We are a welding and machining works and want to sell workshops a machine tending cell: a cabinet on wheels with a six-axis collaborative arm that loads and unloads a lathe or machining centre.
Our customers run batches of small turned parts and move such a cell from one machine to the next.

1. Volume is 100 cells a year. It is a middle-priced product.
2. The arm carries 10 kg, tooling included, on a tool flange to ISO 9409-1-50-4-M6.
3. The tool flange reaches 900 mm past the end of the cell that faces the machine, about 1,000 mm above the floor. A half turn at full load takes at most 2 s.
4. The work is steel blanks 29 mm in diameter and 35 mm long. At least 100 are on board.
5. Both ends of a part are machined, so the cell turns parts end for end. The machine is visited once for each exchange of parts.
6. An operator changes a whole batch at the end away from the machine while the arm works.
7. With the arm parked, the cell is at most 1,500 mm long, 1,050 mm wide and 1,750 mm high, and weighs at most 300 kg.
8. It is not bolted down, and must not tip with the arm stretched out under load.
9. It runs on 230 V, 10 A, and shop air at 6 bar.
10. Parts come back wet. Coolant must not reach the electrics, and the arm meets IP54.
11. The arm stops when it touches a person. Stops on the cell, the pendant and the machine cut the arm's torque and the air. Sixteen signal lines go to the machine.
12. Moving loading equipment leaves 25 mm for a finger (ISO 13854).
13. The cell carries a touch panel with a 75 mm VESA pattern and a hand-held teach pendant.
14. There is no money for moulds or dies.

## Design

**What the work demands**

A blank weighs 0.18 kg, so the parts do not size the arm; the 10 kg rating does. The hard cases are that load at full stretch, the same load trying to tip a cabinet that stands loose, and short wet parts that must be turned over.

**An arm past the end of the cabinet**

The arm has 550 mm from shoulder to elbow, 508 mm to the wrist and 140 mm to the flange: 1,198 mm in all. In the middle of a 970 mm cabinet it would reach 1,198 - 485 = 713 mm past the end, short of 900 mm, and take up tray space. So it stands on a gusseted plate outside the end wall. The outermost point there, its connector, is 155 mm from the arm's axis, which leaves 1,043 mm.

This costs stability. Arm and load weigh 42 kg and centre about 0.73 m outside the caster line: 31 kg m. The rest, about 208 kg, centres some 0.4 m inside it: 83 kg m, a margin of 2.7. Bottom plate and deck are therefore 15 mm steel, about 95 kg together. In aluminium they would lose 62 kg, and the margin would fall to 1.9. Square tube posts, angle rails and 1.5 mm skins are welded up on the bottom plate, and the deck is screwed to the rails.

**Two trays that change places**

Each tray has 7 x 8 nests at a pitch of 47 mm: 56 blanks, 112 on board. Two fixed trays end to end would leave the inner one to be lifted out within the arm's swing. A turntable for two trays of 370 x 430 mm sweeps a circle of 856 mm over a cabinet 594 mm wide. Instead the trays shuttle 462 mm in opposite directions, the lower passing through the upper. The operator always lifts a tray off its two pins and slides it out at the front by its handles.

Finger gaps set the trays' width and height. From the middle to the bridge's leg there are 282 mm; half a tray takes 215 and the upper tray's leg 15, which leaves two gaps of 26 mm. A ninth row of nests would bring 126 blanks, but trays 480 mm wide leave only 27 mm for both gaps, and the cabinet would have to grow 46 mm. Above the deck, the lower tray's riser begins at 38 mm, low enough to keep the upper tray down, out of the grippers' swing. The lower pins end at 112 mm and the upper tray's riser begins at 138; the upper pins end at 212 and the bridge begins at 238.

The legs run through slots in the deck on profile rails hung below it. Rodless cylinders at 3.5 bar push with 70 N. About 25 kg at 200 mm/s carries 0.5 J, and each end stop absorbs 2 J. Shuttles and trays are mostly laser-cut aluminium plate, drilled and anodised.

**Turning a short part end for end**

A part laid in a passive V lies loose, so jaws that close a little off its axis push it askew. So the arm stands it on a pedestal, and a third gripper, on an air-driven swing arm, takes it from above and lifts it through 90°. The arm then takes the other end. Swing arm, gripper and part need less than 3.5 N m; the actuator gives 20 N m. Because the open fingers come down on an arc, the part is set down 2.8 mm beyond the gripper's axis.

The arm itself carries two three-jaw grippers, 90° apart on a milled adapter. One takes the finished part and the other brings the blank. A single gripper would need two visits. The fingers span 23 to 35 mm and meet a blank at half stroke.

**Torque from shoulder to wrist**

Link masses are estimates, to be weighed.

- J2 at full stretch: load 10 x 9.81 x 1.198 = 118 N m; links 16.5 x 9.81 x 0.64 = 104 N m; together about 221 N m. The motor gives 2.4 x 121 x 0.8 = 232 N m, rated 230. The gear's highest mean torque is 281 N m, but its nominal is 178, so much turning near full stretch cuts gear life, to about (178 / 221)³ = 0.52; the mean torque of a real cycle is to be worked out. The brake holds 4 x 121 = 484 N m.
- J3 needs about 92 N m and has 120. Its gear's nominal is 87, so turning under full load costs life there too.
- J4 and J5 need about 15 N m with the load at the flange and have 31. J6 has the same unit and works only against loads off its axis.
- J1 stands upright and needs no torque to hold the weight. Against about 23 kg m² of arm and load, and some 10 kg m² of its own rotor seen through the gear, its rated 230 N m gives 7 rad/s², so a half turn at 180°/s takes about 1.5 s.

J1's crossed rollers, on a circle of about 113 mm, see an equivalent load of roughly 2 x 221 / 0.113 = 3.9 kN, plus 0.2 kN for the weight. J4's smaller rollers take 10 x 9.81 x 0.50 = 49 N m from the load alone. Both ratings are to be confirmed with the supplier.

Strain wave gears leave a hollow middle for cables. Three sizes, 32, 25 and 17, cover six joints. A size 32 at the elbow would save a variant, but its gear set is 1.4 kg heavier, which adds 7.5 N m at J2 where only 9 are spare.

**Joints as cartridges, links as castings**

Each joint is built on the bench: frameless motor, gear with crossed roller bearing, brake, two encoders and drive board round a cable tube. It slides into its casting from the output side on twelve screws. Carriers and flanges are turned aluminium; shafts are C45, hardened under the seals and ground on their seats.

The upper arm stands to one side of shoulder and elbow, and the forearm bows round the wrist, so that the tool stays in the centre plane. From solid, the upper arm would need a billet of about 41 kg. Die casting needs a die. The links are sand-cast A356 with 4 to 6 mm walls, each round one core, then milled. Their covers are sintered PA12, which needs no mould.

**Coolant above, electrics below**

The deck's slots let coolant through. Two gutters falling 3° lead it to a stainless pan, and all three fall 1.5° toward the doors. The pan drains through a strainer into a 2-litre can. If that blocks, it spills over the rim at the doors, clear of the controller, and out by weep holes. The arm has a felt ring in each turning seam, lip seals at the gears and foam under the covers.

**Wires, hose and stops**

The 48 V supply, bus and torque-off lines pass from board to board through the joint tubes, as loose fine-stranded wires tied at both ends of each twisting length. One 4 mm hose runs beside them. J6 is the hardest place: 360° over 150 mm is 2,400° a metre.

A stop takes the torque off in two channels and opens a dump valve's circuit. The trays can then be pushed by hand, and the swing arm sinks on its throttle.

Gears, motors, bearings, encoders, controller, valves, air cylinders, grippers, casters and lamps are bought.

**Order of building and service**

The frame is welded and coated, then the casters go on. Floor, electrical plate and controller enter through the doorway, in that order. The deck goes on with guides and cylinders already hung under it. The arm is built from the base outward, each link passing over the last joint's free harness. Grippers, flip station and trays follow, then pan, doors and panel. For service the pan slides out through the doors, a screwed hatch opens to the electrical plate, and covers open the links.

**Check against the brief**

1. Volume: met, with processes that suit 100 a year. Cost: not shown; castings, bought units and scanners must be priced before release.
2. Payload: to be tested once the links are weighed. The estimate is 221 of 230 N m at J2, which lets the load's centre lie up to 90 mm past the flange at full stretch. Flange: met; its front is turned to the standard's 63 mm over a depth of 6 mm, and the screw pockets inside it end at 60 mm.
3. Reach: met, 1,043 mm against 900, and 1 mm less at 1,000 mm up. Half turn: 1.5 s calculated, to be tested.
4. Blanks: met, 112 against 100.
5. Turning and single visit: met in layout. Open flip fingers clear the part by an estimated 0.5 mm, to be tested; longer or thicker parts need other fingers.
6. Batch change: the layout allows it, but it stays open until the cell has the scanners under 11 and the guard under 12.
7. Length: met, 1,320 of 1,500 mm with the panel swung forward. Width: met, 925 of 1,050 mm over panel and air unit. Height: met, 1,575 of 1,750 mm. Mass: budget 240 kg, a tally of pieces nearer 265 kg, of 300; to be weighed.
8. Tipping: met by calculation, 2.7 about the casters' middles and about 2.3 with their wheels turned inward, both for a still arm. J2's brake can add 484 - 221 = 263 N m, so tipping in a sudden stop is to be worked out. Nothing but friction stops the cell sliding, so sudden braking of the arm is to be tested.
9. Supplies: met for steady power. The arm's supply gives 960 W and the 24 V supply 72 W, against 2,300 W at the inlet. Its short peaks of 60 A, 2,880 W, would draw over 12 A, so the controller must buffer or cap them; they are to be tested against the breaker. Air: met, as the trays need 3.5 of the 6 bar and the swing arm 3.5 of 20 N m.
10. Coolant path: to be tested with water, as the gutters reach only about 3 mm past the slots' ends. A full can spills 6 mm from the controller, so it needs a level switch. IP54: to be tested, once the base's connector plate has the gasket it lacks.
11. Touch stop and stopping times: to be tested. At full stretch and 180°/s the flange moves at 3.8 m/s, too fast near people, so the half turn under 3 holds only with nobody close by. Slowing near people: missed. The cell must carry scanners that slow the arm before anyone comes within reach, to a speed that the touch tests must set; their places, fields and safety inputs are to be worked out, and they are not costed. Stop circuits and sixteen lines: met, with two contacts at each stop.
12. Finger gaps: met at the trays as drawn, missed at the flip station. The slots leave 26 mm past the legs, and the trays pass each other and the bridge at 26 mm, beside and above; tolerances, still to be added up, may take 1 mm. But the swing arm closes to within 2 mm of its actuator, its fingers to 5 mm of the pedestal. The whole flip station needs a fixed guard, open only toward the arm; its shape, round the arm's two grippers and over the trays, is still to be worked out. Gaps between the arm's own folded links are not shown; J3's and J5's ranges may have to shrink.
13. Panel and pendant: met, the panel on 75 mm VESA holes. The pendant must come off its hook before the right door opens fully.
14. No moulds or dies: met, though the six sand castings need patterns and core boxes.

Other weak spots: the joints have no hard stops and rely on software limits, which must be safety-rated or be backed by stops; the wires at J6 need a twist test; and the upper arm's screw ears may be porous, so the first casting is to be sectioned there.

**A fast arm and a pinching flip station**

The scanners under 11 and the guard under 12 are not yet in the model that follows. Both hold up release, because people can be struck or pinched.

design.py (build123d, millimetres) builds the pieces and their assembly, and ends with product, the parts list, where each made piece names the folder of its shop programs. Its other words: bodies: what moves as one, the first standing still; joins: how the copies of a body hold; joints: a tree, each at 0 in the pose drawn; stops: copies that meet at the end of a range; couples: gears, screws, belts and cables; order: each copy with the way it comes from, and how far; show: about six seconds of the product at work; carries: the load of its use; yearly: how many are made in a year; spec: the ratings, loads, sizes and flows of such a product; drives: what moves each axis; tools: tool points with their payload; unit: two parts of one bought reducer or screw; harnesses: wires and cables with their ends, holds and runs, cut to length. Part 1 of 6:

FILE: design.py
"""Two-station machine tending cell with a 10 kg six-axis collaborative arm. The origin is on the floor under J1."""

from functools import cache
from math import acos, asin, atan2, cos, degrees, hypot, radians, sin, sqrt, tan
from types import SimpleNamespace as Sizes

from build123d import *


# ---------------------------------------------------------------- Axes
DECK_Z = 680
SHOULDER_H, UPPER_ARM_L, FOREARM_L, WRIST_L = 275, 550, 508, 140
J2_Z = DECK_Z + SHOULDER_H
J3_Z = J2_Z + UPPER_ARM_L
J2_SEAM, J3_SEAM, J5_SEAM = 86, 78, 56  # turning seams, from the centre plane
BASE_H, SHOULDER_NECK, ELBOW_L, FOREARM_NECK, WRIST_END = 161, 95, 165, 183, 127
SEAM, WIPER_T = 0.8, 1.2  # gap at a turning seam, and the felt ring that is squeezed into it

# ---------------------------------------------------------------- Skins of the links
# A row steers one elliptical section: (y, z) on the inside of the bend, (y, z) on the outside, half its width along x.
SHOULDER_ROWS = [
    (78, -SHOULDER_NECK, -78, -SHOULDER_NECK, 78), (78, -92, -79, -60, 79), (78, -89, -81, -20, 80), (78, -86, -81, 24, 80), (78, -82, -62, 63, 80),
    (79, -80, -22, 81, 80), (81, -79, 20, 79, 79), (83, -79, 54, 79, 79), (J2_SEAM - SEAM, -79, J2_SEAM - SEAM, 79, 79)]
UPPER_ARM_ROWS = [
    (J2_SEAM, 79, J2_SEAM, -79, 79), (88, 79, 124, -79, 79), (90, 80, 164, -80, 79), (92, 84, 206, -66, 79), (93, 90, 222, -22, 79), (93, 98, 220, 30, 78),
    (93, 115, 216, 85, 74), (95, 160, 209, 155, 67), (98, 230, 203, 230, 63), (99, 310, 201, 310, 62), (99, 390, 202, 390, 62), (98, 445, 206, 455, 63),
    (97, 472, 213, 510, 65), (94, 483, 217, 565, 66), (90, 487, 199, 603, 66), (86, 487, 160, 619, 66), (82, 487, 118, 616, 65),
    (J3_SEAM + SEAM, UPPER_ARM_L - 63, J3_SEAM + SEAM, UPPER_ARM_L + 63, 63)]
ELBOW_ROWS = [
    (49, ELBOW_L, -49, ELBOW_L, 49), (49, 135, -49, 130, 49), (51, 105, -51, 85, 52), (54, 80, -54, 35, 56), (59, 67, -55, -15, 59), (65, 63, -42, -52, 60),
    (69, 63, -5, -66, 61), (73, 63, 40, -64, 63), (J3_SEAM, 63, J3_SEAM, -63, 63)]
FOREARM_ROWS = [
    (-49, FOREARM_NECK, 49, FOREARM_NECK, 49), (-49, 225, 49, 222, 49), (-38, 278, 58, 262, 49), (-16, 335, 76, 305, 49), (12, 385, 102, 350, 49), (39, 425, 134, 400, 49),
    (57, 446, 157, 455, 49), (63, 454, 162, 505, 50), (62, 457, 149, 544, 50), (61, 458, 118, 559, 50), (59, 458, 86, 558, 50),
    (J5_SEAM + SEAM, FOREARM_L - 50, J5_SEAM + SEAM, FOREARM_L + 50, 50)]
WRIST_ROWS = [
    (44, -WRIST_END, -44, -WRIST_END, 44), (44, -100, -44, -95, 44), (44, -75, -45, -60, 45), (45, -62, -47, -22, 47), (46, -55, -47, 15, 49), (48, -51, -32, 43, 50),
    (51, -50, 0, 52, 50), (53, -50, 30, 50, 50), (J5_SEAM, -50, J5_SEAM, 50, 50)]
BASE_FLARE = [(109, 0), (95, 48), (82, 102), (78, BASE_H)]  # radius, height
BASE_WALL = 6
FOOT_PCD, FOOT_SEAT, FOOT_POCKET, FOOT_DOWEL_R = 194, 12, 17.5, 97
FOOT_BORE = 164
BOX_X, BOX_HALF, BOX_H, BOX_BLEND = 125, 53, 115, 8  # connector box on the base
BOX_WINDOW, BOX_WINDOW_UP, BOX_SCREWS = (72, 94), 4, (88, 94)
CONNECTOR_Z = 36
BAND_T = 3

# Covers: two (y, z) points of the plane that parts each from its link, and its screws as (x, distance from the first point).
COVERS = {
    "shoulder": Sizes(link="shoulder", ends=((-79, -85), (42, 79)), screws=[(0, 11), (-60, 60), (60, 60), (-62, 152), (62, 152)]),
    "lower": Sizes(link="upper arm", ends=((213, 88), (150, -78)), screws=[(0, 5), (-56, 137), (56, 137)]),
    "upper": Sizes(link="upper arm", ends=((124, 616), (207, 460)), screws=[(-32, 18), (32, 18), (-55, 100), (55, 100), (0, 169)]),
    "elbow": Sizes(link="elbow", ends=((6, -64), (-51, 82)), screws=[(-47, 62), (47, 62), (0, 146)]),
    "forearm": Sizes(link="forearm", ends=((100, 558), (150, 440)), screws=[(0, 7), (-35, 92), (35, 92)]),
    "wrist": Sizes(link="wrist", ends=((-45, -61), (22, 50)), screws=[(-33, 39), (33, 39), (-33, 102), (33, 102)]),
}
COVER_WALL, COVER_SEAT = 2.5, 3
GASKET_T, GASKET_GAP, COVER_FOOT = 1.5, 1, 5.4  # a foot under each screw leaves the foam squeezed by a third
TIE_PAD = Plane((0, 108, 360), (0, 0, 1), (0, 1, 0)).location  # flat inside the upper arm for a cable tie and the hose guide
RIM_W, RIM_T, EAR_R, EAR_DEPTH = 7.5, 6, 4.5, 12

# ---------------------------------------------------------------- Joint cartridges, in three sizes
# z runs from the seat in the housing toward the output. The flexspline is held and the circular spline turns, which adds one to the gear's ratio.
# gear_nm: the gear's nominal, highest mean and repeated peak torque. rated: motor x ratio x 0.8, which lies under the highest mean.
PITCH = {2: 0.4, 2.5: 0.45, 3: 0.5, 4: 0.7, 5: 0.8, 6: 1, 8: 1.25, 10: 1.5}
CLEAR = {2.5: 2.9, 3: 3.4, 4: 4.5, 5: 5.5, 6: 6.6, 8: 9, 10: 11}
HEAD = {2.5: 4.5, 3: 5.5, 4: 7, 5: 8.5, 6: 10, 8: 13, 10: 16}
CLINCH = {4: (5.4, 7.9), 5: (6.4, 8.7)}  # shank and body of a self-clinching nut
WASHER = {3: (7, 3.2, 0.5), 4: (9, 4.3, 0.8), 5: (10, 5.3, 1)}  # ISO 7089
KEY = {2: 0.9, 2.5: 2, 3: 2.5, 4: 3, 5: 4, 6: 5, 8: 6, 10: 8}
SLIP, BOND, EASY = 0.04, 0.06, 0.12  # play on the diameter: of a pilot, of a bonded seat, of a cartridge in its casting
DOWEL_GRIP, DOWEL_PLAY = 0.03, 0.05  # a dowel is sold to size, so its holes are reamed under and over
BEARING_W, SEAL_W, REAR_T, SPIGOT = 7, 4, 6.5, 2
SHIM_T, END_FLOAT = 0.3, 0.05  # the shim behind the rear bearing is picked to leave this float
BOARD_T, READER_H, READER_W, LEAD_SLOT = 1.6, 4.5, 6, 10
HOUSING_SCREWS, NECK_SCREWS = 12, 8
RETAINER_IN, RETAINER_SUNK = 4, 2.4  # screws that keep a cartridge together outside the arm: from the gear's rim, and below its face
NECK_SLANT, NECK_SEAT_T = 15, 7  # at J1 and J4 the screws slant, and so pull the neck's seat onto its hub; two dowels in that seat take the torque


def cartridge(**given):
    """The sizes of one cartridge, with the levels that follow from them."""
    j = Sizes(**given)
    j.ring_z = j.flange_t + j.brim_t
    j.ring_top = j.ring_z + j.ring_h
    j.spline_z = j.ring_top + 1
    j.spline_top = j.spline_z + j.spline_h
    j.out_z = j.spline_top + j.out_t
    j.pilot_z = j.out_z + j.pilot_h
    j.overhang = (j.motor_l - j.stack) / 2
    j.carrier_z = -j.motor_l - 1 - SPIGOT
    j.brake_z = j.carrier_z - REAR_T
    j.encoder_z = j.brake_z - j.brake_h - 0.5
    j.board_z = j.brake_z - j.pillar
    j.tube_z = j.board_z - BOARD_T
    j.seal_floor = j.spline_top + j.nose_seal[2]
    j.pillar_pcd, j.brake_pcd = j.motor + 7, j.brake - 7
    j.tail, j.tube_end, j.tube_bore = j.shaft - 1, j.tube - 1, j.tube - 3
    j.lead_r = j.motor / 2 + 4
    j.reader_r = (j.shaft / 2 + 9, j.shaft / 2 + 2.5)
    return j


LARGE = cartridge(  # J1 and J2
    size=32, ring=142, ring_pcd=132, ring_h=23, brim_t=4, spline=110, spline_pcd=100, spline_h=14, teeth_d=81, m=5, out_screws=12, flange_t=6, out_t=6, pilot=60, pilot_h=14,
    body=100, motor=85, stack=23, motor_l=34, gap_d=63, rotor_bore=51, rim=2.2, slots=18, shaft=40, bearing=52, seal=47, flat=1.5, tube=30, brake=82, brake_h=22.5,
    shaft_bore=32, nose_seal=(35, 42, 4), post=26, pillar=35, board=98, web=14, plate=10, housing_screw=45, out_screw=40, wiper=(145, 150),
    hub=124, hub_play=0.08, hub_t=16, neck=150, neck_m=6, neck_screw=16, neck_grip=5.8, neck_z=6.7, neck_dowel=(6, 16), band_z=11.5,
    ratio=121, gear_nm=(178, 281, 459), rated=230, peak=400, motor_nm=2.4, amps=17, gauge=16, brake_nm=4)
MEDIUM = cartridge(  # J3
    size=25, ring=110, ring_pcd=102, ring_h=19.5, brim_t=3.5, spline=85, spline_pcd=77, spline_h=10, teeth_d=63.5, m=4, out_screws=12, flange_t=5, out_t=5, pilot=46, pilot_h=11,
    body=86, motor=70, stack=18, motor_l=28, gap_d=51, rotor_bore=40, rim=2, slots=18, shaft=30, bearing=42, seal=37, flat=1, tube=22, brake=68, brake_h=17.5,
    shaft_bore=24, nose_seal=(26, 34, 4), post=16, pillar=30, board=85, web=10, plate=8, housing_screw=35, out_screw=30, wiper=(115, 122),
    ratio=121, gear_nm=(87, 140, 217), rated=120, peak=200, motor_nm=1.25, amps=9, gauge=20, brake_nm=2)
SMALL = cartridge(  # J4, J5 and J6
    size=17, ring=80, ring_pcd=74, ring_h=16, brim_t=3, spline=60, spline_pcd=54, spline_h=6.5, teeth_d=43, m=3, out_screws=8, flange_t=4, out_t=4.5, pilot=31.5, pilot_h=6,
    body=66, motor=50, stack=14, motor_l=22, gap_d=35, rotor_bore=26, rim=1.6, slots=18, shaft=20, bearing=32, seal=28, flat=0.4, tube=15, brake=48, brake_h=12.5,
    shaft_bore=16, nose_seal=(18, 24, 3), post=6.5, pillar=25, board=64.5, web=9, plate=6, housing_screw=30, out_screw=25, wiper=(82, 87),
    hub=74, hub_play=0.06, hub_t=11, neck=92, neck_m=4, neck_screw=10, neck_grip=4, neck_z=5.5, neck_dowel=(4, 12), band_z=9.5,
    ratio=101, gear_nm=(31, 51, 70), rated=31, peak=70, motor_nm=0.42, amps=3, gauge=22, brake_nm=0.5)

# Where the links and the cartridges' seats lie.
ON_DECK = Pos(0, 0, DECK_Z)
AT_SHOULDER = Pos(0, 0, J2_Z)
AT_ELBOW = Pos(0, 0, J3_Z) * Rot(0, -90, 0)
AT_WRIST = Pos(-FOREARM_L, 0, J3_Z)
TOOL_YAW = -24
AT_TOOL = Pos(-FOREARM_L, 0, J3_Z - WRIST_L) * Rot(0, 0, TOOL_YAW)
TOOL_FLANGE_T = WRIST_L - WRIST_END - SEAM
JOINTS = {}  # depth: from the housing's mouth down to the seat
for number, size, mouth, way, across, depth in (
    (1, LARGE, (0, 0, DECK_Z + BASE_H), (0, 0, 1), (1, 0, 0), 51.5),
    (2, LARGE, (0, J2_SEAM - SEAM, J2_Z), (0, 1, 0), (-1, 0, 0), 27),
    (3, MEDIUM, (0, J3_SEAM + SEAM, J3_Z), (0, -1, 0), (1, 0, 0), 22),
    (4, SMALL, (-ELBOW_L, 0, J3_Z), (-1, 0, 0), (0, 0, 1), 31.5),
    (5, SMALL, (-FOREARM_L, J5_SEAM + SEAM, J3_Z), (0, -1, 0), (1, 0, 0), 19),
    (6, SMALL, (-FOREARM_L, 0, J3_Z - WRIST_END), (0, 0, -1), Vector(-1, 1).rotate(Axis.Z, TOOL_YAW), SMALL.out_z - SEAM),
):
    JOINTS[number] = Sizes(j=size, at=Plane(mouth, across, way).offset(-depth).location, way=way, depth=depth)

LINKS = {
    "base": Sizes(at=ON_DECK, bay=1),
    "shoulder": Sizes(at=AT_SHOULDER, bay=2, rows=SHOULDER_ROWS, wall=5, band=SHOULDER_H - SHOULDER_NECK - BASE_H),
    "upper arm": Sizes(at=AT_SHOULDER, bay=3, rows=UPPER_ARM_ROWS, wall=5, band=0),
    "elbow": Sizes(at=AT_ELBOW, bay=4, rows=ELBOW_ROWS, wall=4.5, band=0),
    "forearm": Sizes(at=AT_ELBOW, bay=5, rows=FOREARM_ROWS, wall=4.5, band=FOREARM_NECK - ELBOW_L),
    "wrist": Sizes(at=AT_WRIST, bay=6, rows=WRIST_ROWS, wall=4, band=0),
}

# ---------------------------------------------------------------- Tool
ISO_PCD, ISO_PILOT, ISO_DOWEL, ISO_EDGE = 50, 31.5, 6, (63, 6)  # ISO 9409-1-50-4-M6; edge: the front's diameter and depth
ADAPTER_HALF, ADAPTER_D, ADAPTER_W, ADAPTER_LIP, ADAPTER_SEAT, ADAPTER_PILOT, GRIPPER_X = 52, 103, 64, 8, 12, 4, 23
POCKET_D, POCKET_DEPTH, FEED_D, FEED_BACK = 26, 25, 10, 15.5  # way of hose and leads through the adapter
GRIPPER_D, GRIPPER_L, GRIPPER_SCREW_R, GRIPPER_SEAT = 56, 42, 22.5, 22
JAW_IN, JAW_OUT, JAW_W, JAW_HEAD, JAW_TOP, JAW_STROKE = 18, 43, 10, 14, 56, 6
FINGER_W, FINGER_FOOT, FINGER_R, FINGER_T, FINGER_L, FINGER_SCREWS = 12, 7, 17.5, 11.5, 28, (33, 39.5)  # they span 23 to 35, and meet a blank at half stroke
TONGUE, TONGUE_H, GRIPPER_DOWELS, GRIPPER_DOWEL = (20.5, 25.5), 2, 40, (4, 10)  # a tongue across each jaw locates its finger, and two dowels each gripper
BLANK_D, BLANK_L = 29, 35  # the work that nests, fingers and flip station are made for
VALVE_SCREWS, VALVE_FLANGE_T = ((-7, -6), (19, -6)), 6
SWITCH, SWITCH_Z, FEED_PITCH = (3, 4, 24), 8, 4.6  # magnetic switch in a cylinder's groove; socket and hose behind the tool valve
FEED_BUNG_IN, FEED_HOLES = 10, ((FEED_PITCH / 2, 1.4), (-FEED_PITCH / 2, 4.4))

# ---------------------------------------------------------------- Cabinet
FRONT, REAR, HALF_W = -1103, -133, 297
MIDDLE = (FRONT + REAR) / 2
COLUMN_Y, RECESS_X, RECESS_Y, CORNER_R = 163, -1014, 118, 47
CASTER_H, PLATE_T, SHEET, BEND_R = 98, 15, 1.5, 1.5
FLOOR_Z, CEILING_Z, PLINTH_Z = CASTER_H + PLATE_T, DECK_Z - PLATE_T, 204
CASTERS = [(x, y) for x in (-1060, -188) for y in (-250, 250)]
CASTER_BOLTS, FLOOR_SHEET = 58, (580, 530)
POST, POST_WALL, RAIL, RAIL_T = 40, 3, 30, 4
INSIDE_Y = HALF_W - SHEET
SHELF_X, SHELF_HALF, SHELF_T, SHELF_BORE = 127, 140, 20, 110
GUSSET_T, GUSSET_H, GUSSET_NOSE = 8, 280, 28
FRONT_POST = (FRONT + SHEET + POST / 2, INSIDE_Y - POST / 2)
REAR_POST = (REAR - SHEET - POST / 2, SHELF_HALF - 10)
RAIL_FROM, RAIL_TO = FRONT_POST[0] + POST / 2, REAR - CORNER_R
RAIL_SCREWS, CROSS_SCREWS, RAIL_GAUGE = (RAIL_FROM + 25, RAIL_FROM + 100, RAIL_TO - 100, RAIL_TO - 25), (-130, -90, 90, 130), 18
POCKET_X, POCKET_TOP, POCKET_HALF = 55, 425, 126  # rounded cover on the rear wall
OPENING_W, OPENING_Z = 602, (158, 619)
DOOR_GAP, DOOR_PLAY, DOOR_DEPTH, PIVOT_IN, PIVOT_DEEP, PIVOT_D, PIVOT_HOLE = 2, 1, 18, 12, 10, 6, 6.5
DOOR_W, DOOR_H = OPENING_W / 2 - 1.5 * DOOR_GAP, OPENING_Z[1] - OPENING_Z[0] - 2 * DOOR_GAP
DOOR_X, DOOR_Z = (DOOR_GAP + DOOR_W) / 2, sum(OPENING_Z) / 2
PIVOT_X = OPENING_W / 2 - DOOR_GAP - PIVOT_IN
VENT, VENT_CUT, VENT_X, VENT_BAND = 190, 176, 168, 12
PULL, PULL_CUT, PULL_X = (56, 88), (46, 78), 38
LUG, LUG_T, CATCH_BAR, CATCH_X, CATCH_SCREWS, CATCH_DEEP = 20, 4, (120, 40), 32, 24, 30
DOOR_TAG = (16, 12, 6)  # bonded inside each door, beside the catch whose switch reads it
FAN, FAN_CUT, FAN_Z = (126, 108), 96, (537, 352)
BUTTON_Y, BUTTON_Z, STOP_Z, BUTTON_HOLE = -222, (618, 572, 526), 454, 22.3
BUTTON_DEPTH = 36
LIGHT_X, LIGHT_Z, LIGHT_OUT, LIGHT_PCD, LIGHT_D, TIER, TIER_Z = -1030, 252, 85, 48, 50, 57, 58
PENDANT_X, PENDANT_Z, PENDANT_OFF, PENDANT_T, HOOK_UP, HOOK_W = -234, 560, 12, 46, 20, 70
CLEVIS_X, CLEVIS_Z, CLEVIS_OUT, CLEVIS_SCREWS = -1078, 630, 22, 46
ARM_TUBE, ARM_WALL, ARM_REACH, ARM_R, ARM_RISE, ARM_SWING = 25, 2.5, 135, 45, 290, 23
STOP_PIN, STOP_R, STOP_ANGLE, STOP_HOLE = (4, 8), 14, 10, 14  # a pin in the lower ear stands in a hole of the arm: it swivels from -11 to 31 degrees, clear of its cable
PANEL, PANEL_Z, VESA, VESA_T = (210, 168, 28), 906, 75, 3  # VESA 75
HANDLE_L, HANDLE_H, HANDLE_W, HANDLE_SCREWS, HANDLE_AT = 126, 37, 22, 106, (FRONT + 12, 229)
CONTROLLER, CONTROLLER_Y, CONTROLLER_SCREWS = (500, 210, 400), -95, (524, 160)
# The electrical plate stands back to back with the controller and faces a screwed hatch in the far skin. Main switch and air unit are outside, beside the hatch
GEAR_PLATE, GEAR_Y, GEAR_FOOT, GEAR_LIP, DIN_Z, DIN_L, VALVE_Z = (560, 462), 120, 36, 28, 440, 420, 260
GEAR_GAUGE, GEAR_SCREWS, VALVE_BLOCK_X, VALVE_BLOCK_SCREWS, DUMP_X, DUMP_SCREWS = 20, (-262, 262), -140, 140, 40, 76
HATCH, HATCH_Z, HATCH_LAP = (540, 295), 377.5, 18
MAIN_SWITCH_AT, MAIN_SWITCH_SCREWS, MAIN_SWITCH_SHAFT, AIR_UNIT_AT, AIR_UNIT_SCREWS = (-242, 550), 32, 8, (-230, 390), ((-25, 28), (25, 28))
INLET_AT, GLAND_AT, ARM_PORT_AT, FLIP_PORT, AIR_PORT = (MAIN_SWITCH_AT[0], 490), (-70, 490), (0, 612), (-941, 550), (-300, 390)
MAINS_COVER, MAINS_COVER_Z, MAINS_SLOT = (108, 116, 68), 524, (9, 46)  # box over inlet and main switch; the wires leave by slots too narrow for a finger
MAINS_EARS, MAINS_EAR_T = [(-33, side * (MAINS_COVER[1] / 2 + 8)) for side in (-1, 1)], 3
# Two gutters and a pan roof the electrics from side to side. The gutters fall toward the pan, which slides out through the doors with the chips.
# All three fall toward the doors: coolant runs through a strainer into a can or, if that blocks, over the pan's near rim, wide of the controller, and out by weep holes
GUTTER_Z, GUTTER_MOUTH, GUTTER_L, GUTTER_HALF, GUTTER_H, GUTTER_FALL = 598, 256, 189, 270, 10, 3
GUTTER_NOTCH, GUTTER_EAR = (80, 60), 152  # half width where the notch for hoses and cables begins, how far from the mouth, and half width at its end
PAN_HALF, PAN_Y, PAN_H, PAN_T, PAN_PLAY, PAN_FALL = 266, (-275, 295), 16, 1, 2, 1.5
RUNNER_T, RUNNER_LEDGE, RUNNER_EAR = 2, 16, (306, 328)
DRAIN_AT, DRAIN_D, DRAIN_WALL, DRAIN_L, WEEP_D = (94, -258), 20, 1.5, 255, 8  # the pipe ends just over the can's neck
CAN, CAN_AT, CAN_NECK = (180, 70, 180), (-462, -241), (-58, 52, 20)  # its neck: x, diameter and height

# ---------------------------------------------------------------- Trays and flip station
TRAY, TRAY_T, NEST_T, NEST_UP, RISER_T = (370, 430), 8, 3, 19, 10
NESTS, NEST_PITCH, NEST_D = (7, 8), 47, 30
POST_HEX, POST_HEX_H, POST_NECK, POST_PIN_H = 24, 15, 16, 34
TRAY_POSTS, TRAY_HANDLE_Y, TRAY_DOWELS = (330, 405), 202.5, [(-150, -180), (150, 180)]
UPPER = Sizes(x=-383, leg_h=138, leg_y=248.5, half=256, way=-1)  # 26 mm for a finger beside and above each tray
LOWER = Sizes(x=-845, leg_h=38, leg_y=172.5, half=215, way=1)
# The trays change places, the lower through the upper. Their legs run in slots of the deck, on ball guides under it.
STROKE, TRACK_X, SLOT_GAP = UPPER.x - LOWER.x, (UPPER.x + LOWER.x) / 2, 3
FINGER_GAP = 26  # a leg stops this far from the end of its slot, ISO 13854
GUIDE_L, GUIDE_W, GUIDE_H, GUIDE_IN, GUIDE_PITCH, GUIDE_SEAT = 760, 15, 28, 31.5, 60, 9.7  # profile rail 15, ISO 12090-1
RAIL_SEAT, RAIL_SEAT_DEEP, RAIL_SEAT_R = (GUIDE_L + 8, GUIDE_W + 1), 2, 3  # milled in the deck; each rail is pushed against the outer shoulder
GUIDE_Z = CEILING_Z + RAIL_SEAT_DEEP
CARRIAGE_X, CARRIAGE_SCREWS, SHOE_L, SHOE_Y, SHOE_T = 100, 26, 270, (-19, 42), 8
BARREL_L, BARREL_H, BARREL_SEAT, TABLE_L, TABLE_H, TABLE_SCREWS = STROKE + 160, 26, 24.3, 80, 37, (40, 20)  # rodless cylinder, bore 16
YOKE_REACH, YOKE_DROP, YOKE_W, YOKE_T = 127, 42, 80, 6  # from a shoe to its cylinder, under the other tray's shoe
DRIVER, DRIVER_PLAY = (56, 36, 10), (0.3, 3)  # block on the cylinder, which floats in the yoke's window and pushes only along the rails
LEG_SCREWS, BRIDGE_SCREWS = (-110, 110), (-45, 45)
BRIDGE_X, BRIDGE_L, BRIDGE_H = -941, 140, 253
BRIDGE_Z, BRIDGE_LEG_Y = DECK_Z + BRIDGE_H, HALF_W - PLATE_T / 2
PEDESTAL_HALF, PEDESTAL_H, PEDESTAL_LIP, SEAT_SIDE, SEAT_R, SEAT_DEPTH = 68, 148, 3, 104, 7, 2
FLIP_Y, FLIP_BASE_Y, FLIP_BASE_W, FLIP_SCREWS = 265, 261, 72, 46
FLIP_AXIS = (BRIDGE_X, 282, 1152)
SET_DOWN = 2.8  # a part stands this far beyond the flip gripper's axis, in the middle of its fingers' arc; the jaws then centre it
FLIP_ARM_W, FLIP_ARM_UP, FLIP_TAIL, FLIP_NOSE, FLIP_LUG_T, FLIP_LUG_W = 78, 16, 22, 41, 12, 44
FLIP_WINDOW, FLIP_WINDOW_Y, FLIP_CHAMFER, LUG_SCREWS, SHAFT_SCREWS = (26, 62), 62, 7, 32, 14


# ================================================================ Features that many pieces share
UP = (Align.CENTER, Align.CENTER, Align.MIN)
OVER = Rot(180, 0, 0)


def level(z):
    return Pos(0, 0, z)


def polar(r, angle):
    return r * cos(radians(angle)), r * sin(radians(angle))


def circle_of(pcd, count, z=0, start=0):
    """Places on a bolt circle."""
    return [Pos(*polar(pcd / 2, start + 360 * k / count), z) for k in range(count)]


def corners(length, width, z=0):
    return [Pos(x * length / 2, y * width / 2, z) for x in (-1, 1) for y in (-1, 1)]


def facing(point, way):
    """A place whose z points the given way."""
    return Plane(point, z_dir=way).location


def turned_over(places):
    return [at * OVER for at in places]


def eased(points):
    """An outline in which each point with a third number is chamfered by it."""
    out = []
    for k, (u, v, *size) in enumerate(points):
        for other in (points[k - 1], points[(k + 1) % len(points)]) if size else ():
            part = size[0] / hypot(other[0] - u, other[1] - v)
            out.append((u + (other[0] - u) * part, v + (other[1] - v) * part))
        out += [] if size else [(u, v)]
    return out


def outline(points, plane=Plane.XZ):
    with BuildSketch(plane) as sketch:
        with BuildLine():
            Polyline(eased(points), close=True)
        make_face()
    return sketch.sketch


def disc(d, z0, z1, mode=Mode.ADD, at=Pos()):
    with Locations(at * level(min(z0, z1))):
        Cylinder(d / 2, abs(z1 - z0), align=UP, mode=mode)


def block(x0, x1, y0, y1, z0, z1, mode=Mode.ADD):
    with Locations(((x0 + x1) / 2, (y0 + y1) / 2, (z0 + z1) / 2)):
        Box(abs(x1 - x0), abs(y1 - y0), abs(z1 - z0), mode=mode)


def holes(kind, d, places, depth, blind=False, head=None):
    """Like holes, each going down the z of its place. kind: drilled, reamed, tapped, clear or sunk (d is then the screw's); head: a counterbore's diameter and depth."""
    return Sizes(kind=kind, d=d, places=list(places), depth=depth, blind=blind, head=head)


def drill(sets):
    for h in sets:
        with Locations(*h.places):
            if h.kind == "sunk":
                with Locations(level(-(1.12 * h.d - CLEAR[h.d] / 2))):
                    Cone(CLEAR[h.d] / 2, 1.12 * h.d + 0.5, 1.12 * h.d + 0.5 - CLEAR[h.d] / 2, align=UP, mode=Mode.SUBTRACT)
            if h.head:
                disc(h.head[0], 0, -h.head[1], Mode.SUBTRACT)
            disc(CLEAR[h.d] if h.kind in ("clear", "sunk") else h.d, 0, -h.depth, Mode.SUBTRACT)
            if h.kind == "tapped" and h.blind:
                disc(h.d - PITCH[h.d], 0, -h.depth - 2 * PITCH[h.d], Mode.SUBTRACT)


def make_ring(outside, bore, height):
    with BuildPart() as ring:
        Cylinder(outside / 2, height, align=UP)
        Hole(bore / 2)
    return ring.part


def make_plate(length, width, thickness, sets=()):
    with BuildPart() as plate:
        Box(length, width, thickness, align=UP)
        drill(sets)
    return plate.part


# ================================================================ Standard parts
def hexagon(across, z0, z1, mode=Mode.ADD):
    with BuildSketch(Plane.XY.offset(z0)) as sketch:
        RegularPolygon(across / 2, 6, major_radius=False)
    extrude(sketch.sketch, amount=z1 - z0, mode=mode)


def make_cap_screw(d, length):
    with BuildPart() as screw:
        revolve(outline([(0, -length), (d / 2, -length), (d / 2, 0), (HEAD[d] / 2, 0), (HEAD[d] / 2, d), (0, d)]))
        hexagon(KEY[d], 0.45 * d, d, Mode.SUBTRACT)
    return screw.part


def make_button_screw(d, length):
    with BuildPart() as screw:
        revolve(outline([(0, -length), (d / 2, -length), (d / 2, 0), (0.95 * d, 0), (0.87 * d, 0.22 * d), (0.45 * d, 0.55 * d), (0, 0.55 * d)]))
        hexagon(0.65 * d, 0.15 * d, d, Mode.SUBTRACT)
    return screw.part


def make_sunk_screw(d, length):
    with BuildPart() as screw:
        revolve(outline([(0, -length), (d / 2, -length), (d / 2, -0.62 * d), (1.12 * d, 0), (0, 0)]))
        hexagon(0.65 * d, -0.4 * d, 0, Mode.SUBTRACT)
    return screw.part


def make_set_screw(d, length):
    with BuildPart() as screw:
        revolve(outline([(0, -length), (d / 2, -length, d / 8), (d / 2, 0), (0, 0)]))
        hexagon(KEY[d], -0.4 * d, 0, Mode.SUBTRACT)
    return screw.part


def make_dowel(d, length):
    with BuildPart() as pin:
        Cylinder(d / 2, length, align=UP)
        chamfer(pin.edges().filter_by(GeomType.CIRCLE), d / 10)
    return pin.part


def make_nut(d, across, height):
    with BuildPart() as nut:
        hexagon(across, 0, height)
        Hole(d / 2)
    return nut.part


def make_clinch_nut(d):
    with BuildPart() as nut:
        disc(CLINCH[d][0], -0.9, 0)
        disc(CLINCH[d][1], 0, 2)
        disc(d, -1, 3, Mode.SUBTRACT)
    return nut.part


def make_pillar(length):
    with BuildPart() as pillar:
        hexagon(5.5, 0, length)
        disc(3, -6, 0)
        disc(3, length - 7, length, Mode.SUBTRACT)
    return pillar.part


# ================================================================ Skins
def steered(rows, t):
    """The row at t (0 to 1) on the smooth curve that the rows steer: a cubic B-spline that ends on the first and last."""
    ends = [[2 * a - b for a, b in zip(rows[k], rows[n])] for k, n in ((0, 1), (-1, -2))]
    knot = min(int(t * (len(rows) - 1)), len(rows) - 2)
    u = t * (len(rows) - 1) - knot
    weights = ((1 - u) ** 3, 3 * u**3 - 6 * u * u + 4, -3 * u**3 + 3 * u * u + 3 * u + 1, u**3)
    return [sum(w * v for w, v in zip(weights, column)) / 6 for column in zip(*[ends[0], *rows, ends[1]][knot:knot + 4])]


def link_section(rows, t, wall):
    """The ellipse at t, drawn in by the wall."""
    row, before, after = (steered(rows, min(max(t + step, 0), 1)) for step in (0, -0.001, 0.001))
    sides = [Vector(0, *row[0:2]), Vector(0, *row[2:4])]
    tips = []
    for k, side in enumerate(sides):
        across = (sides[1 - k] - side).normalized()
        inward = Vector(0, before[2 * k + 1] - after[2 * k + 1], after[2 * k] - before[2 * k]).normalized() if 0 < t < 1 else across
        tips.append(side + inward * (wall if inward.dot(across) > 0 else -wall))
    middle, long, short = (tips[0] + tips[1]) / 2, (tips[0] - tips[1]) / 2, Vector(row[4] - wall, 0, 0)
    spokes = [long, short, -long, -short, long]
    return Wire([Edge.make_bezier(middle + a, middle + a + b, middle + b, weights=[1, sqrt(0.5), 1]) for a, b in zip(spokes, spokes[1:])])


@cache
def skin(name, wall=0):
    """A link's outer body or, with a wall, the room inside it."""
    rows = LINKS[name].rows
    count = 2 * (len(rows) - 1)
    return Solid.make_loft([link_section(rows, k / count, wall) for k in range(count + 1)])


def cover_plane(name):
    a, b = (Vector(0, *p) for p in COVERS[name].ends)
    return Plane(a, (1, 0, 0), Vector(1, 0, 0).cross(b - a))


def covers_of(link):
    return [name for name, cover in COVERS.items() if cover.link == link]


def cover_screws(name, z=0):
    return [cover_plane(name).location * Pos(x, y, z) for x, y in COVERS[name].screws]


@cache
def cap(name, wall=0, z=0):
    """What a cover's plane cuts off the skin."""
    return skin(COVERS[name].link, wall).split(cover_plane(name).offset(z), Keep.TOP)


@cache
def rim_points(name, inset):
    """Points of a cover's outline, drawn in by the inset, in its plane."""
    edge = cover_plane(name).to_local_coords(cap(name).faces().filter_by(GeomType.PLANE)[0]).outer_wire()
    middle, points = edge.bounding_box().center(), []
    for k in range(40):
        point, normal = edge.position_at(k / 40), edge.tangent_at(k / 40).cross(Vector(0, 0, 1))
        point += normal * (inset if normal.dot(middle - point) > 0 else -inset)
        points.append((point.X, point.Y))
    return points


def window(name, z=0):
    """The opening under a cover, with an ear at each screw."""
    with BuildSketch(cover_plane(name).offset(z)) as sketch:
        with BuildLine():
            Spline(rim_points(name, RIM_W), periodic=True)
        make_face()
        with Locations(*COVERS[name].screws):
            Circle(EAR_R, mode=Mode.SUBTRACT)
    return sketch.sketch


def make_cover(name):
    """Stands on z = 0 with a foot under each screw."""
    flat = cover_plane(name).location.inverse()
    with BuildPart() as hollow:
        add(flat * cap(name, COVER_WALL, -1))
        with Locations(*COVERS[name].screws):
            disc(2 * EAR_R + 3, -2, 60, Mode.SUBTRACT)
    with BuildPart() as cover:
        add(flat * cap(name, 0, GASKET_GAP))
        add(hollow.part.solids().sort_by(SortBy.VOLUME)[-1], mode=Mode.SUBTRACT)
        with Locations(*COVERS[name].screws):
            disc(COVER_FOOT, 0, GASKET_GAP + 0.5)
        with Locations(*[(x, y, 60) for x, y in COVERS[name].screws]):
            CounterBoreHole(CLEAR[3] / 2, 3.5, 60 - COVER_SEAT)
    return cover.part


def make_gasket(name):
    with BuildPart() as gasket:
        with BuildSketch():
            with BuildLine():
                Spline(rim_points(name, 0.8), periodic=True)
            make_face()
            add(cover_plane(name).to_local_coords(window(name)), mode=Mode.SUBTRACT)
            with Locations(*COVERS[name].screws):
                Circle(COVER_FOOT / 2 + 0.1, mode=Mode.SUBTRACT)
        extrude(amount=GASKET_T, dir=(0, 0, 1))
    return gasket.part


# ================================================================ Castings
def seat_in(link, number):
    """The seat of a joint's cartridge, in a link's own frame."""
    return LINKS[link].at.inverse() * JOINTS[number].at


def bay_bores(number):
    """Diameter and floor of each bore that takes a cartridge, from the mouth down."""
    j = JOINTS[number].j
    return [(j.ring + 1, 0), (j.body, -j.web)]


def mount_bores(link):
    """Diameter and floor of each bore with which a link sits on the joint before it."""
    j = JOINTS[LINKS[link].bay - 1].j
    if LINKS[link].band:
        return [(j.hub, j.out_z + j.hub_t), (j.spline_pcd - 12, j.out_z + j.hub_t + NECK_SEAT_T)]
    return [(j.ring + 3, j.out_z), (j.pilot, j.out_z + j.plate + 1)]


def bored(bores, mouth, at):
    """Cuts stepped bores, each with a lead-in."""
    way = 1 if bores[0][1] > mouth else -1
    points, top = [(0, mouth - way), (bores[0][0] / 2 + 0.5, mouth - way)], mouth
    for d, floor in bores:
        points += [(d / 2 + 0.5, top), (d / 2, top + 0.5 * way), (d / 2, floor)]
        top = floor
    points[-1:] = [(points[-1][0], top + 0.5 * way), (0, top + 0.5 * way)]
    revolve(at * outline(points), Axis(at), mode=Mode.SUBTRACT)


def housing_screw_places(j, z):
    return circle_of(j.ring_pcd, HOUSING_SCREWS, z)


def housing_dowel_place(j, z):
    return circle_of(j.ring_pcd, 1, z, 180 / HOUSING_SCREWS)


def output_screw_places(j, z):
    return circle_of(j.spline_pcd, j.out_screws, z, 180 / j.out_screws)


def output_dowel_place(j, z):
    return circle_of(j.spline_pcd, 1, z, 180)


def radial(d, z, count, start, slant=0):
    return [Rot(0, 0, start + 360 * k / count) * Pos(d / 2, 0, z) * Rot(0, 90 - slant, 0) for k in range(count)]


def neck_screw_places(j, out):
    """Between the output screws; out: how far along its axis from the hub's rim."""
    return [at * level(out) for at in radial(j.hub, j.out_z + j.neck_z, NECK_SCREWS, 90 / j.out_screws, NECK_SLANT)]


def neck_dowel_places(j, up=0):
    return circle_of(j.spline_pcd, 2, j.out_z + j.hub_t + up, 360 / j.out_screws)


def band_screw_places(j, d):
    return radial(d, j.out_z + j.band_z, 2, 90)


def bay_holes(link):
    number = LINKS[link].bay
    j, at = JOINTS[number].j, seat_in(link, number)
    return [holes("tapped", j.m, [at * p for p in housing_screw_places(j, 0)], j.web), holes("reamed", 3 - DOWEL_GRIP, [at * p for p in housing_dowel_place(j, 0)], 7, blind=True)]


def mount_holes(link):
    number = LINKS[link].bay - 1
    j, at = JOINTS[number].j, seat_in(link, number)
    if LINKS[link].band:
        mouth = (j.neck - j.hub) / 2 + 2
        return [holes("clear", j.neck_m, [at * p for p in neck_screw_places(j, mouth)], mouth + 1, head=(HEAD[j.neck_m] + 0.5, mouth - j.neck_grip)),
                holes("tapped", 3, [at * p for p in band_screw_places(j, j.neck)], 6.5, blind=True),
                holes("reamed", j.neck_dowel[0] + DOWEL_PLAY, [at * p * OVER for p in neck_dowel_places(j)], NECK_SEAT_T)]
    top = j.out_z + j.plate + 1
    return [holes("clear", j.m, [at * p for p in output_screw_places(j, top)], j.plate + 1, head=(WASHER[j.m][0] + 1, 1)),
            holes("reamed", j.m + DOWEL_PLAY, [at * p * OVER for p in output_dowel_place(j, j.out_z)], j.plate + 1)]


def cover_holes(name):
    return [holes("tapped", 3, cover_screws(name), 7.5, blind=True)]


@cache
def link_room(link):
    """What the sand core leaves open: the room inside the skin, less the cartridge's web, the mounting cup and the covers' rims."""
    own = LINKS[link]
    bay, before = JOINTS[own.bay], JOINTS[own.bay - 1]
    with BuildPart() as room:
        add(skin(link, own.wall))
        disc(bay.j.ring + 18, -bay.j.web, bay.depth + 1, Mode.SUBTRACT, seat_in(link, own.bay))
        disc(before.j.ring + 14, before.depth, mount_bores(link)[-1][1], Mode.SUBTRACT, seat_in(link, own.bay - 1))
        for name in covers_of(link):
            split(bisect_by=cover_plane(name).offset(-RIM_T), keep=Keep.BOTTOM)
            extrude(window(name, -RIM_T - 0.5), amount=RIM_T + 3, dir=cover_plane(name).z_dir)
            with Locations(*cover_screws(name)):
                disc(2 * EAR_R + 1, -EAR_DEPTH, 4, Mode.SUBTRACT)
        if link == "upper arm":
            extrude(TIE_PAD * outline([(-11, 0), (11, 0), (25, -8), (-25, -8)]), amount=40, both=True, mode=Mode.SUBTRACT)
    return room.part.solids().sort_by(SortBy.VOLUME)[-1]


def make_link(link):
    own = LINKS[link]
    bay, before, mount = JOINTS[own.bay], JOINTS[own.bay - 1], seat_in(link, own.bay - 1)
    with BuildPart() as casting:
        add(skin(link))
        for name in covers_of(link):
            split(bisect_by=cover_plane(name), keep=Keep.BOTTOM)
        if own.band:
            disc(before.j.neck, before.depth + SEAM, before.depth + own.band + 1, at=mount)
        add(link_room(link), mode=Mode.SUBTRACT)
        bored(bay_bores(own.bay), bay.depth, seat_in(link, own.bay))
        bored(mount_bores(link), before.depth + SEAM, mount)
        drill(bay_holes(link) + mount_holes(link) + [h for name in covers_of(link) for h in cover_holes(name)])
    return casting.part


def flare(wall=0):
    with BuildSketch(Plane.XZ) as sketch:
        with BuildLine():
            side = Spline([(r - wall, z) for r, z in BASE_FLARE], tangents=[(-0.3, 1), (0, 1)])
            Polyline(side @ 1, (0, BASE_H), (0, 0), side @ 0)
        make_face()
    return sketch.sketch


AT_BOX = Plane((BOX_X, 0, BOX_H / 2), (0, 1, 0), (1, 0, 0)).location


def foot_screw_places(z):
    return circle_of(FOOT_PCD, 4, z, 45)


def foot_dowel_places(z):
    return circle_of(2 * FOOT_DOWEL_R, 2, z, 90)


def foot_holes():
    first, second = turned_over(foot_dowel_places(0))  # the second is wider by the error of their pitch
    return [holes("clear", 10, foot_screw_places(90), 90, head=(FOOT_POCKET, 90 - FOOT_SEAT)),
            holes("reamed", 6 + DOWEL_PLAY, [first], 9, blind=True), holes("reamed", 6.3, [second], 9, blind=True)]


def box_holes():
    return [holes("tapped", 4, [AT_BOX * p for p in corners(*BOX_SCREWS)], 8.5, blind=True)]


@cache
def base_skin():
    with BuildPart() as base:
        extrude(outline([(-BOX_HALF, 0), (BOX_HALF, 0), (BOX_HALF, BOX_H), (0, BOX_H + 1.5), (-BOX_HALF, BOX_H)], Plane.YZ), amount=BOX_X, dir=(1, 0, 0))
        fillet(base.edges().filter_by(Axis.X).group_by(Axis.Z)[-2], 6)
        revolve(flare())
        fillet([edge for edge in base.faces().filter_by(GeomType.REVOLUTION).edges() if edge.center().X > 0 and 1 < edge.center().Z < BOX_H + 3], BOX_BLEND)
    return base.part


@cache
def base_room():
    with BuildPart() as room:
        revolve(flare(BASE_WALL))
        disc(2 * BOX_X, FOOT_SEAT, BASE_H - JOINTS[1].depth - LARGE.web, Mode.INTERSECT)
        disc(FOOT_BORE, -3, FOOT_SEAT + 1)
        with BuildSketch(Plane.XY.offset(-4)):  # columns behind the bolt pockets
            with PolarLocations(FOOT_PCD / 2 + 10, 4, 45):
                SlotOverall(48, 28)
        extrude(amount=BASE_H, mode=Mode.SUBTRACT)
        with BuildSketch(Plane(AT_BOX).offset(3)):
            with Locations((0, BOX_WINDOW_UP)):
                RectangleRounded(*BOX_WINDOW, 12)
        extrude(amount=-BOX_X + 30)
        disc(2 * BASE_FLARE[2][0], BASE_H - JOINTS[1].depth - LARGE.web, BASE_H, Mode.SUBTRACT)
    return room.part


def make_base():
    with BuildPart() as base:
        add(base_skin())
        add(base_room(), mode=Mode.SUBTRACT)
        bored(bay_bores(1), JOINTS[1].depth, seat_in("base", 1))
        drill(bay_holes("base") + foot_holes() + box_holes())
    return base.part


BOX_PLATE_T = 3
CONNECTOR_SCREWS = [Pos(x, CONNECTOR_Z - BOX_H / 2, 0) for x in (-24, 24)]


def box_plate_holes():
    return [holes("tapped", 3, [p * level(BOX_PLATE_T) for p in CONNECTOR_SCREWS], BOX_PLATE_T)]


def make_box_plate():
    with BuildPart() as plate:
        with BuildSketch():
            RectangleRounded(2 * BOX_HALF - 2, BOX_H - 2, 5)
            with Locations((0, CONNECTOR_Z - BOX_H / 2)):
                RectangleRounded(34, 24, 2, mode=Mode.SUBTRACT)
            with Locations(*corners(*BOX_SCREWS)):
                Circle(CLEAR[4] / 2, mode=Mode.SUBTRACT)
        extrude(amount=BOX_PLATE_T)
        drill(box_plate_holes())
    return plate.part


def make_base_connector():
    with BuildPart() as socket:
        with BuildSketch():
            RectangleRounded(58, 42, 4)
            with Locations((-24, 0), (24, 0)):
                Circle(CLEAR[3] / 2, mode=Mode.SUBTRACT)
        extrude(amount=4)
        with BuildSketch():
            RectangleRounded(38, 30, 4)
        extrude(amount=18)
        block(-16, 16, -12, 12, 10, 18, Mode.SUBTRACT)
        block(-16, 16, -11, 11, -10, 0)
        for side in (-1, 1):  # locking lever
            extrude(outline([(-4, 8), (4, 8), (18, 21), (18, 27), (12, 27), (-4, 14)], Plane.XZ.offset(side * 16)), amount=1.5, both=True)
        block(13, 18, -16, 16, 22, 27)
    return socket.part


def make_band(link):
    """Half of the band over a neck's screws: an ear with the screw at one end, a notch for the other half's ear at the other."""
    own = LINKS[link]
    before = JOINTS[own.bay - 1]
    j, low, high = before.j, before.depth + SEAM, before.depth + own.band - 0.4
    ear, notch = band_screw_places(j, j.neck + 2 * BAND_T)
    with BuildPart() as keep:
        block(0.2, j.neck, -j.neck, j.neck, low, high)
        disc(11, 1, -8, at=ear)
        disc(11.8, 1, -8, Mode.SUBTRACT, notch)
        block(-10, 0, 0, j.neck / 2 + 0.05, low, high, Mode.SUBTRACT)
    with BuildPart() as band:
        disc(j.neck + 2 * BAND_T, low, high, at=Rot(0, 0, 180))
        Hole(j.neck / 2)
        add(keep.part, mode=Mode.INTERSECT)
        drill([holes("sunk", 3, [ear * level(-0.3)], BAND_T + 1)])
    return band.part


# ================================================================ Joint cartridges
FRONT_BEARING_Z, LEAD_SLOT_FROM, TUBE_GRIP = 2, 1, 0.04
JOURNAL_FIT, CAM_FIT, TRACK_RELIEF = 0.006, 0.02, 0.1  # on the diameter: bearing journals k5; wave generator; the seal's track h11, which the bearing passes freely
TRACK_DROP, RING_T, RING_HUB, SET_SCREW_L = 7, 3, 4, 2  # encoder rings: both tracks lie 0.5 over their read heads
SEAL_Z = FRONT_BEARING_Z + BEARING_W + 1.5


def pillar_places(j, z):
    return turned_over(circle_of(j.pillar_pcd, 4, z, 45))


def brake_screw_places(j, z):
    return turned_over(circle_of(j.brake_pcd, 3, z, 90))


def gear_retainer_places(j, z):
    return circle_of(j.ring - 2 * RETAINER_IN, 3, z, 45)


def flange_retainer_places(j, z):
    return circle_of(j.spline_pcd, 2, z, 90)


def lead_slot(j, z0, z1):
    """The slot through which the motor's leads leave."""
    with BuildSketch(Plane.XY.offset(z0)) as sketch:
        with Locations((j.motor / 2 + LEAD_SLOT_FROM + 10, 0)):
            SlotCenterToCenter(20, LEAD_SLOT)
    extrude(sketch.sketch, amount=z1 - z0, mode=Mode.SUBTRACT)

def carrier_profile(j):
    hub, top, stator, winding = j.bearing / 2 + 3, SEAL_Z + SEAL_W, (j.motor + BOND) / 2, j.motor / 2 - j.rim + 0.8
    pilot, body = (j.spline + 4 - SLIP) / 2, (j.body - EASY) / 2
    return [(stator, j.carrier_z, 0.5), (body, j.carrier_z, 0.5), (body, 0), (j.ring / 2, 0, 0.3), (j.ring / 2, j.flange_t, 0.3), (pilot, j.flange_t),
            (pilot, j.flange_t + 1.5, 0.4), (hub, j.flange_t + 1.5), (hub, top, 0.5), (j.seal / 2, top, 0.5), (j.seal / 2, SEAL_Z), (j.shaft / 2 + 2.5, SEAL_Z),
            (j.shaft / 2 + 2.5, FRONT_BEARING_Z + BEARING_W), (j.bearing / 2, FRONT_BEARING_Z + BEARING_W), (j.bearing / 2, 1, 0.5), (winding, 1),
            (winding, -j.overhang), (stator, -j.overhang)]


def carrier_holes(j):
    return [holes("clear", j.m, housing_screw_places(j, j.flange_t), j.flange_t), holes("reamed", 3 + DOWEL_PLAY, housing_dowel_place(j, j.flange_t), j.flange_t),
            holes("tapped", 3, gear_retainer_places(j, j.flange_t), j.flange_t), holes("tapped", 3, turned_over(circle_of(j.pillar_pcd, 4, j.carrier_z, 22.5)), 7, blind=True)]


def make_motor_carrier(j):
    with BuildPart() as carrier:
        revolve(outline(carrier_profile(j)))
        lead_slot(j, j.carrier_z, -j.motor_l + j.overhang)
        drill(carrier_holes(j))
    return carrier.part


def rear_flange_profile(j):
    top, floor = j.carrier_z + SPIGOT, j.carrier_z + SPIGOT - BEARING_W - SHIM_T - END_FLOAT
    return [(j.shaft / 2 + 3, j.brake_z, 0.3), (j.body / 2 - 0.25, j.brake_z, 0.5), (j.body / 2 - 0.25, j.carrier_z), (j.motor / 2, j.carrier_z), (j.motor / 2, top, 0.4),
            (j.bearing / 2, top, 0.5), (j.bearing / 2, floor), (j.shaft / 2 + 3, floor)]


def rear_screw_places(j):
    return turned_over(circle_of(j.pillar_pcd, 4, j.brake_z, 22.5))


def rear_flange_holes(j):
    return [holes("clear", 3, rear_screw_places(j), REAR_T), holes("tapped", 3, pillar_places(j, j.brake_z), REAR_T),
            holes("tapped", 3, brake_screw_places(j, j.brake_z), REAR_T + SPIGOT)]


def make_rear_flange(j):
    with BuildPart() as flange:
        revolve(outline(rear_flange_profile(j)))
        lead_slot(j, j.brake_z, j.carrier_z + SPIGOT)
        drill(rear_flange_holes(j))
    return flange.part


def shaft_flats(j):
    """From and to of the two pairs of flats: for the wave generator, and for the brake disc and encoder ring."""
    return (j.spline_top - 0.5, j.spline_z), (j.encoder_z - RING_T, j.brake_z)


def shaft_seats(j):
    """Radius, from and to of what is ground: the two journals, the shaft seal's track, the wave generator's seat and the nose seal's track."""
    (nose, cam), (_, brake) = shaft_flats(j)
    journal, front = (j.shaft + JOURNAL_FIT) / 2, FRONT_BEARING_Z + BEARING_W
    return ((journal, brake, j.carrier_z + SPIGOT), (journal, FRONT_BEARING_Z, front), ((j.shaft - TRACK_RELIEF) / 2, front, cam), ((j.tail + CAM_FIT) / 2, cam, nose),
            (j.nose_seal[0] / 2, nose, j.seal_floor - 0.5))


def shaft_profile(j):
    (journal, brake, rear), _, (relieved, front, _), (cam_seat, cam, nose), (track, _, tip) = shaft_seats(j)
    tail, collar, seat = (j.tail - SLIP) / 2, j.shaft / 2 + 1.5, (j.rotor_bore - BOND) / 2
    end, back = shaft_flats(j)[1][0], -j.overhang - j.stack
    return [(j.shaft_bore / 2, end, 0.3), (tail, end, 0.3), (tail, brake), (journal, brake, 0.3), (journal, rear), (collar, rear), (collar, back), (seat, back, 0.5),
            (seat, -j.overhang), (j.rotor_bore / 2 + 1.5, -j.overhang), (j.rotor_bore / 2 + 1.5, 2 - j.overhang), (collar, 2 - j.overhang), (collar, FRONT_BEARING_Z),
            (journal, FRONT_BEARING_Z), (journal, front), (relieved, front + 0.5), (relieved, cam, 0.2), (cam_seat, cam), (cam_seat, nose, 0.2), (track, nose), (track, tip, 0.3),
            (j.shaft_bore / 2, tip, 0.2)]


def make_motor_shaft(j):
    with BuildPart() as shaft:
        revolve(outline(shaft_profile(j)))
        for z0, z1 in shaft_flats(j):
            for side in (-1, 1):
                block(-j.shaft, j.shaft, side * ((j.tail - SLIP) / 2 - j.flat), side * j.shaft, z0, z1, Mode.SUBTRACT)
    return shaft.part


def output_flange_profile(j):
    """Its pocket takes the seal that shuts the gear's grease out of the hollow shaft."""
    edge, pilot, pocket = j.spline / 2 + 2.5, (j.pilot - SLIP) / 2, j.nose_seal[1] / 2
    return [(j.spline / 2, j.spline_top - 2, 0.4), (edge, j.spline_top - 2, 0.3), (edge, j.out_z, 0.5), (pilot, j.out_z), (pilot, j.pilot_z, 0.5), (j.tube_end / 2, j.pilot_z, 0.2),
            (j.tube_end / 2, j.seal_floor, 0.2), (pocket, j.seal_floor), (pocket, j.spline_top, 0.4), (j.spline / 2, j.spline_top)]


BRACKET_T, BRACKET_W, BRACKET_SCREW, BRACKET_NOTCH = 1, 8, 5.2, (53, 57, 1.5)
BRACKET_PATH = [(0, BRACKET_NOTCH[1] + 3, 0), (0, 0, BRACKET_T), (8, 0, 0)]


def bracket_foot(j, x=0, z=0):
    return Pos(j.tube_end / 2 + x, 0, j.pilot_z + z)


def bracket_holes():
    return [holes("clear", 3, [facing((BRACKET_SCREW, 0, 0), (0, -1, 0))], BRACKET_T)]


def make_tie_bracket():
    """Reaches out along a joint's axis, so that what is tied in its notches has a long stretch to twist in."""
    low, high, deep = BRACKET_NOTCH
    with BuildPart() as bracket:
        extrude(bent_strip(BRACKET_PATH, BRACKET_T, Plane.XY), amount=BRACKET_W / 2, both=True)
        for side in (-1, 1):
            block(0, BRACKET_T, low, high, side * (BRACKET_W / 2 - deep), side * BRACKET_W, Mode.SUBTRACT)
        drill(bracket_holes())
    return bracket.part


def output_flange_holes(j):
    return [holes("clear", j.m, output_screw_places(j, j.out_z), j.out_t), holes("reamed", j.m - DOWEL_GRIP, output_dowel_place(j, j.out_z), j.out_t),
            holes("sunk", 3, flange_retainer_places(j, j.out_z - 0.3), j.out_t), holes("tapped", 3, [bracket_foot(j, BRACKET_SCREW)], 4.8, blind=True)]


def make_output_flange(j):
    with BuildPart() as flange:
        revolve(outline(output_flange_profile(j)))
        drill(output_flange_holes(j))
    return flange.part


def tube_profile(j):
    """Pressed home in the output flange and borne at its tail, clear of the motor shaft. The output encoder's ring is bonded on against its second shoulder."""
    end, ring = j.tube_z - BUSH_FLANGE + 0.3, j.encoder_z - TRACK_DROP + RING_T
    tail, head = (j.tube_end - SLIP) / 2, (j.tube_end + TUBE_GRIP) / 2
    return [(j.tube_bore / 2, end, 0.3), (tail, end, 0.3), (tail, ring), (j.tube / 2, ring), (j.tube / 2, j.seal_floor), (head, j.seal_floor), (head, j.pilot_z, 0.2),
            (j.tube_bore / 2, j.pilot_z, 0.5)]


def make_cable_tube(j):
    with BuildPart() as tube:
        revolve(outline(tube_profile(j)))
    return tube.part


BUSH_FLANGE, BUSH_NOSE, BUSH_COLLAR = 1, 0.6, 2.2
BUSH_SWELL = 0.06  # the board holds the nylon bush from outside, so damp and heat close its bore by up to this much
MOUTH_H, MOUTH_TURN, BUNG_L, BUNG_HOLES = BUSH_FLANGE + 2.1, 45, 8, ((3, 2), (-2.2, 4.6))  # the bung's holes as y and diameter
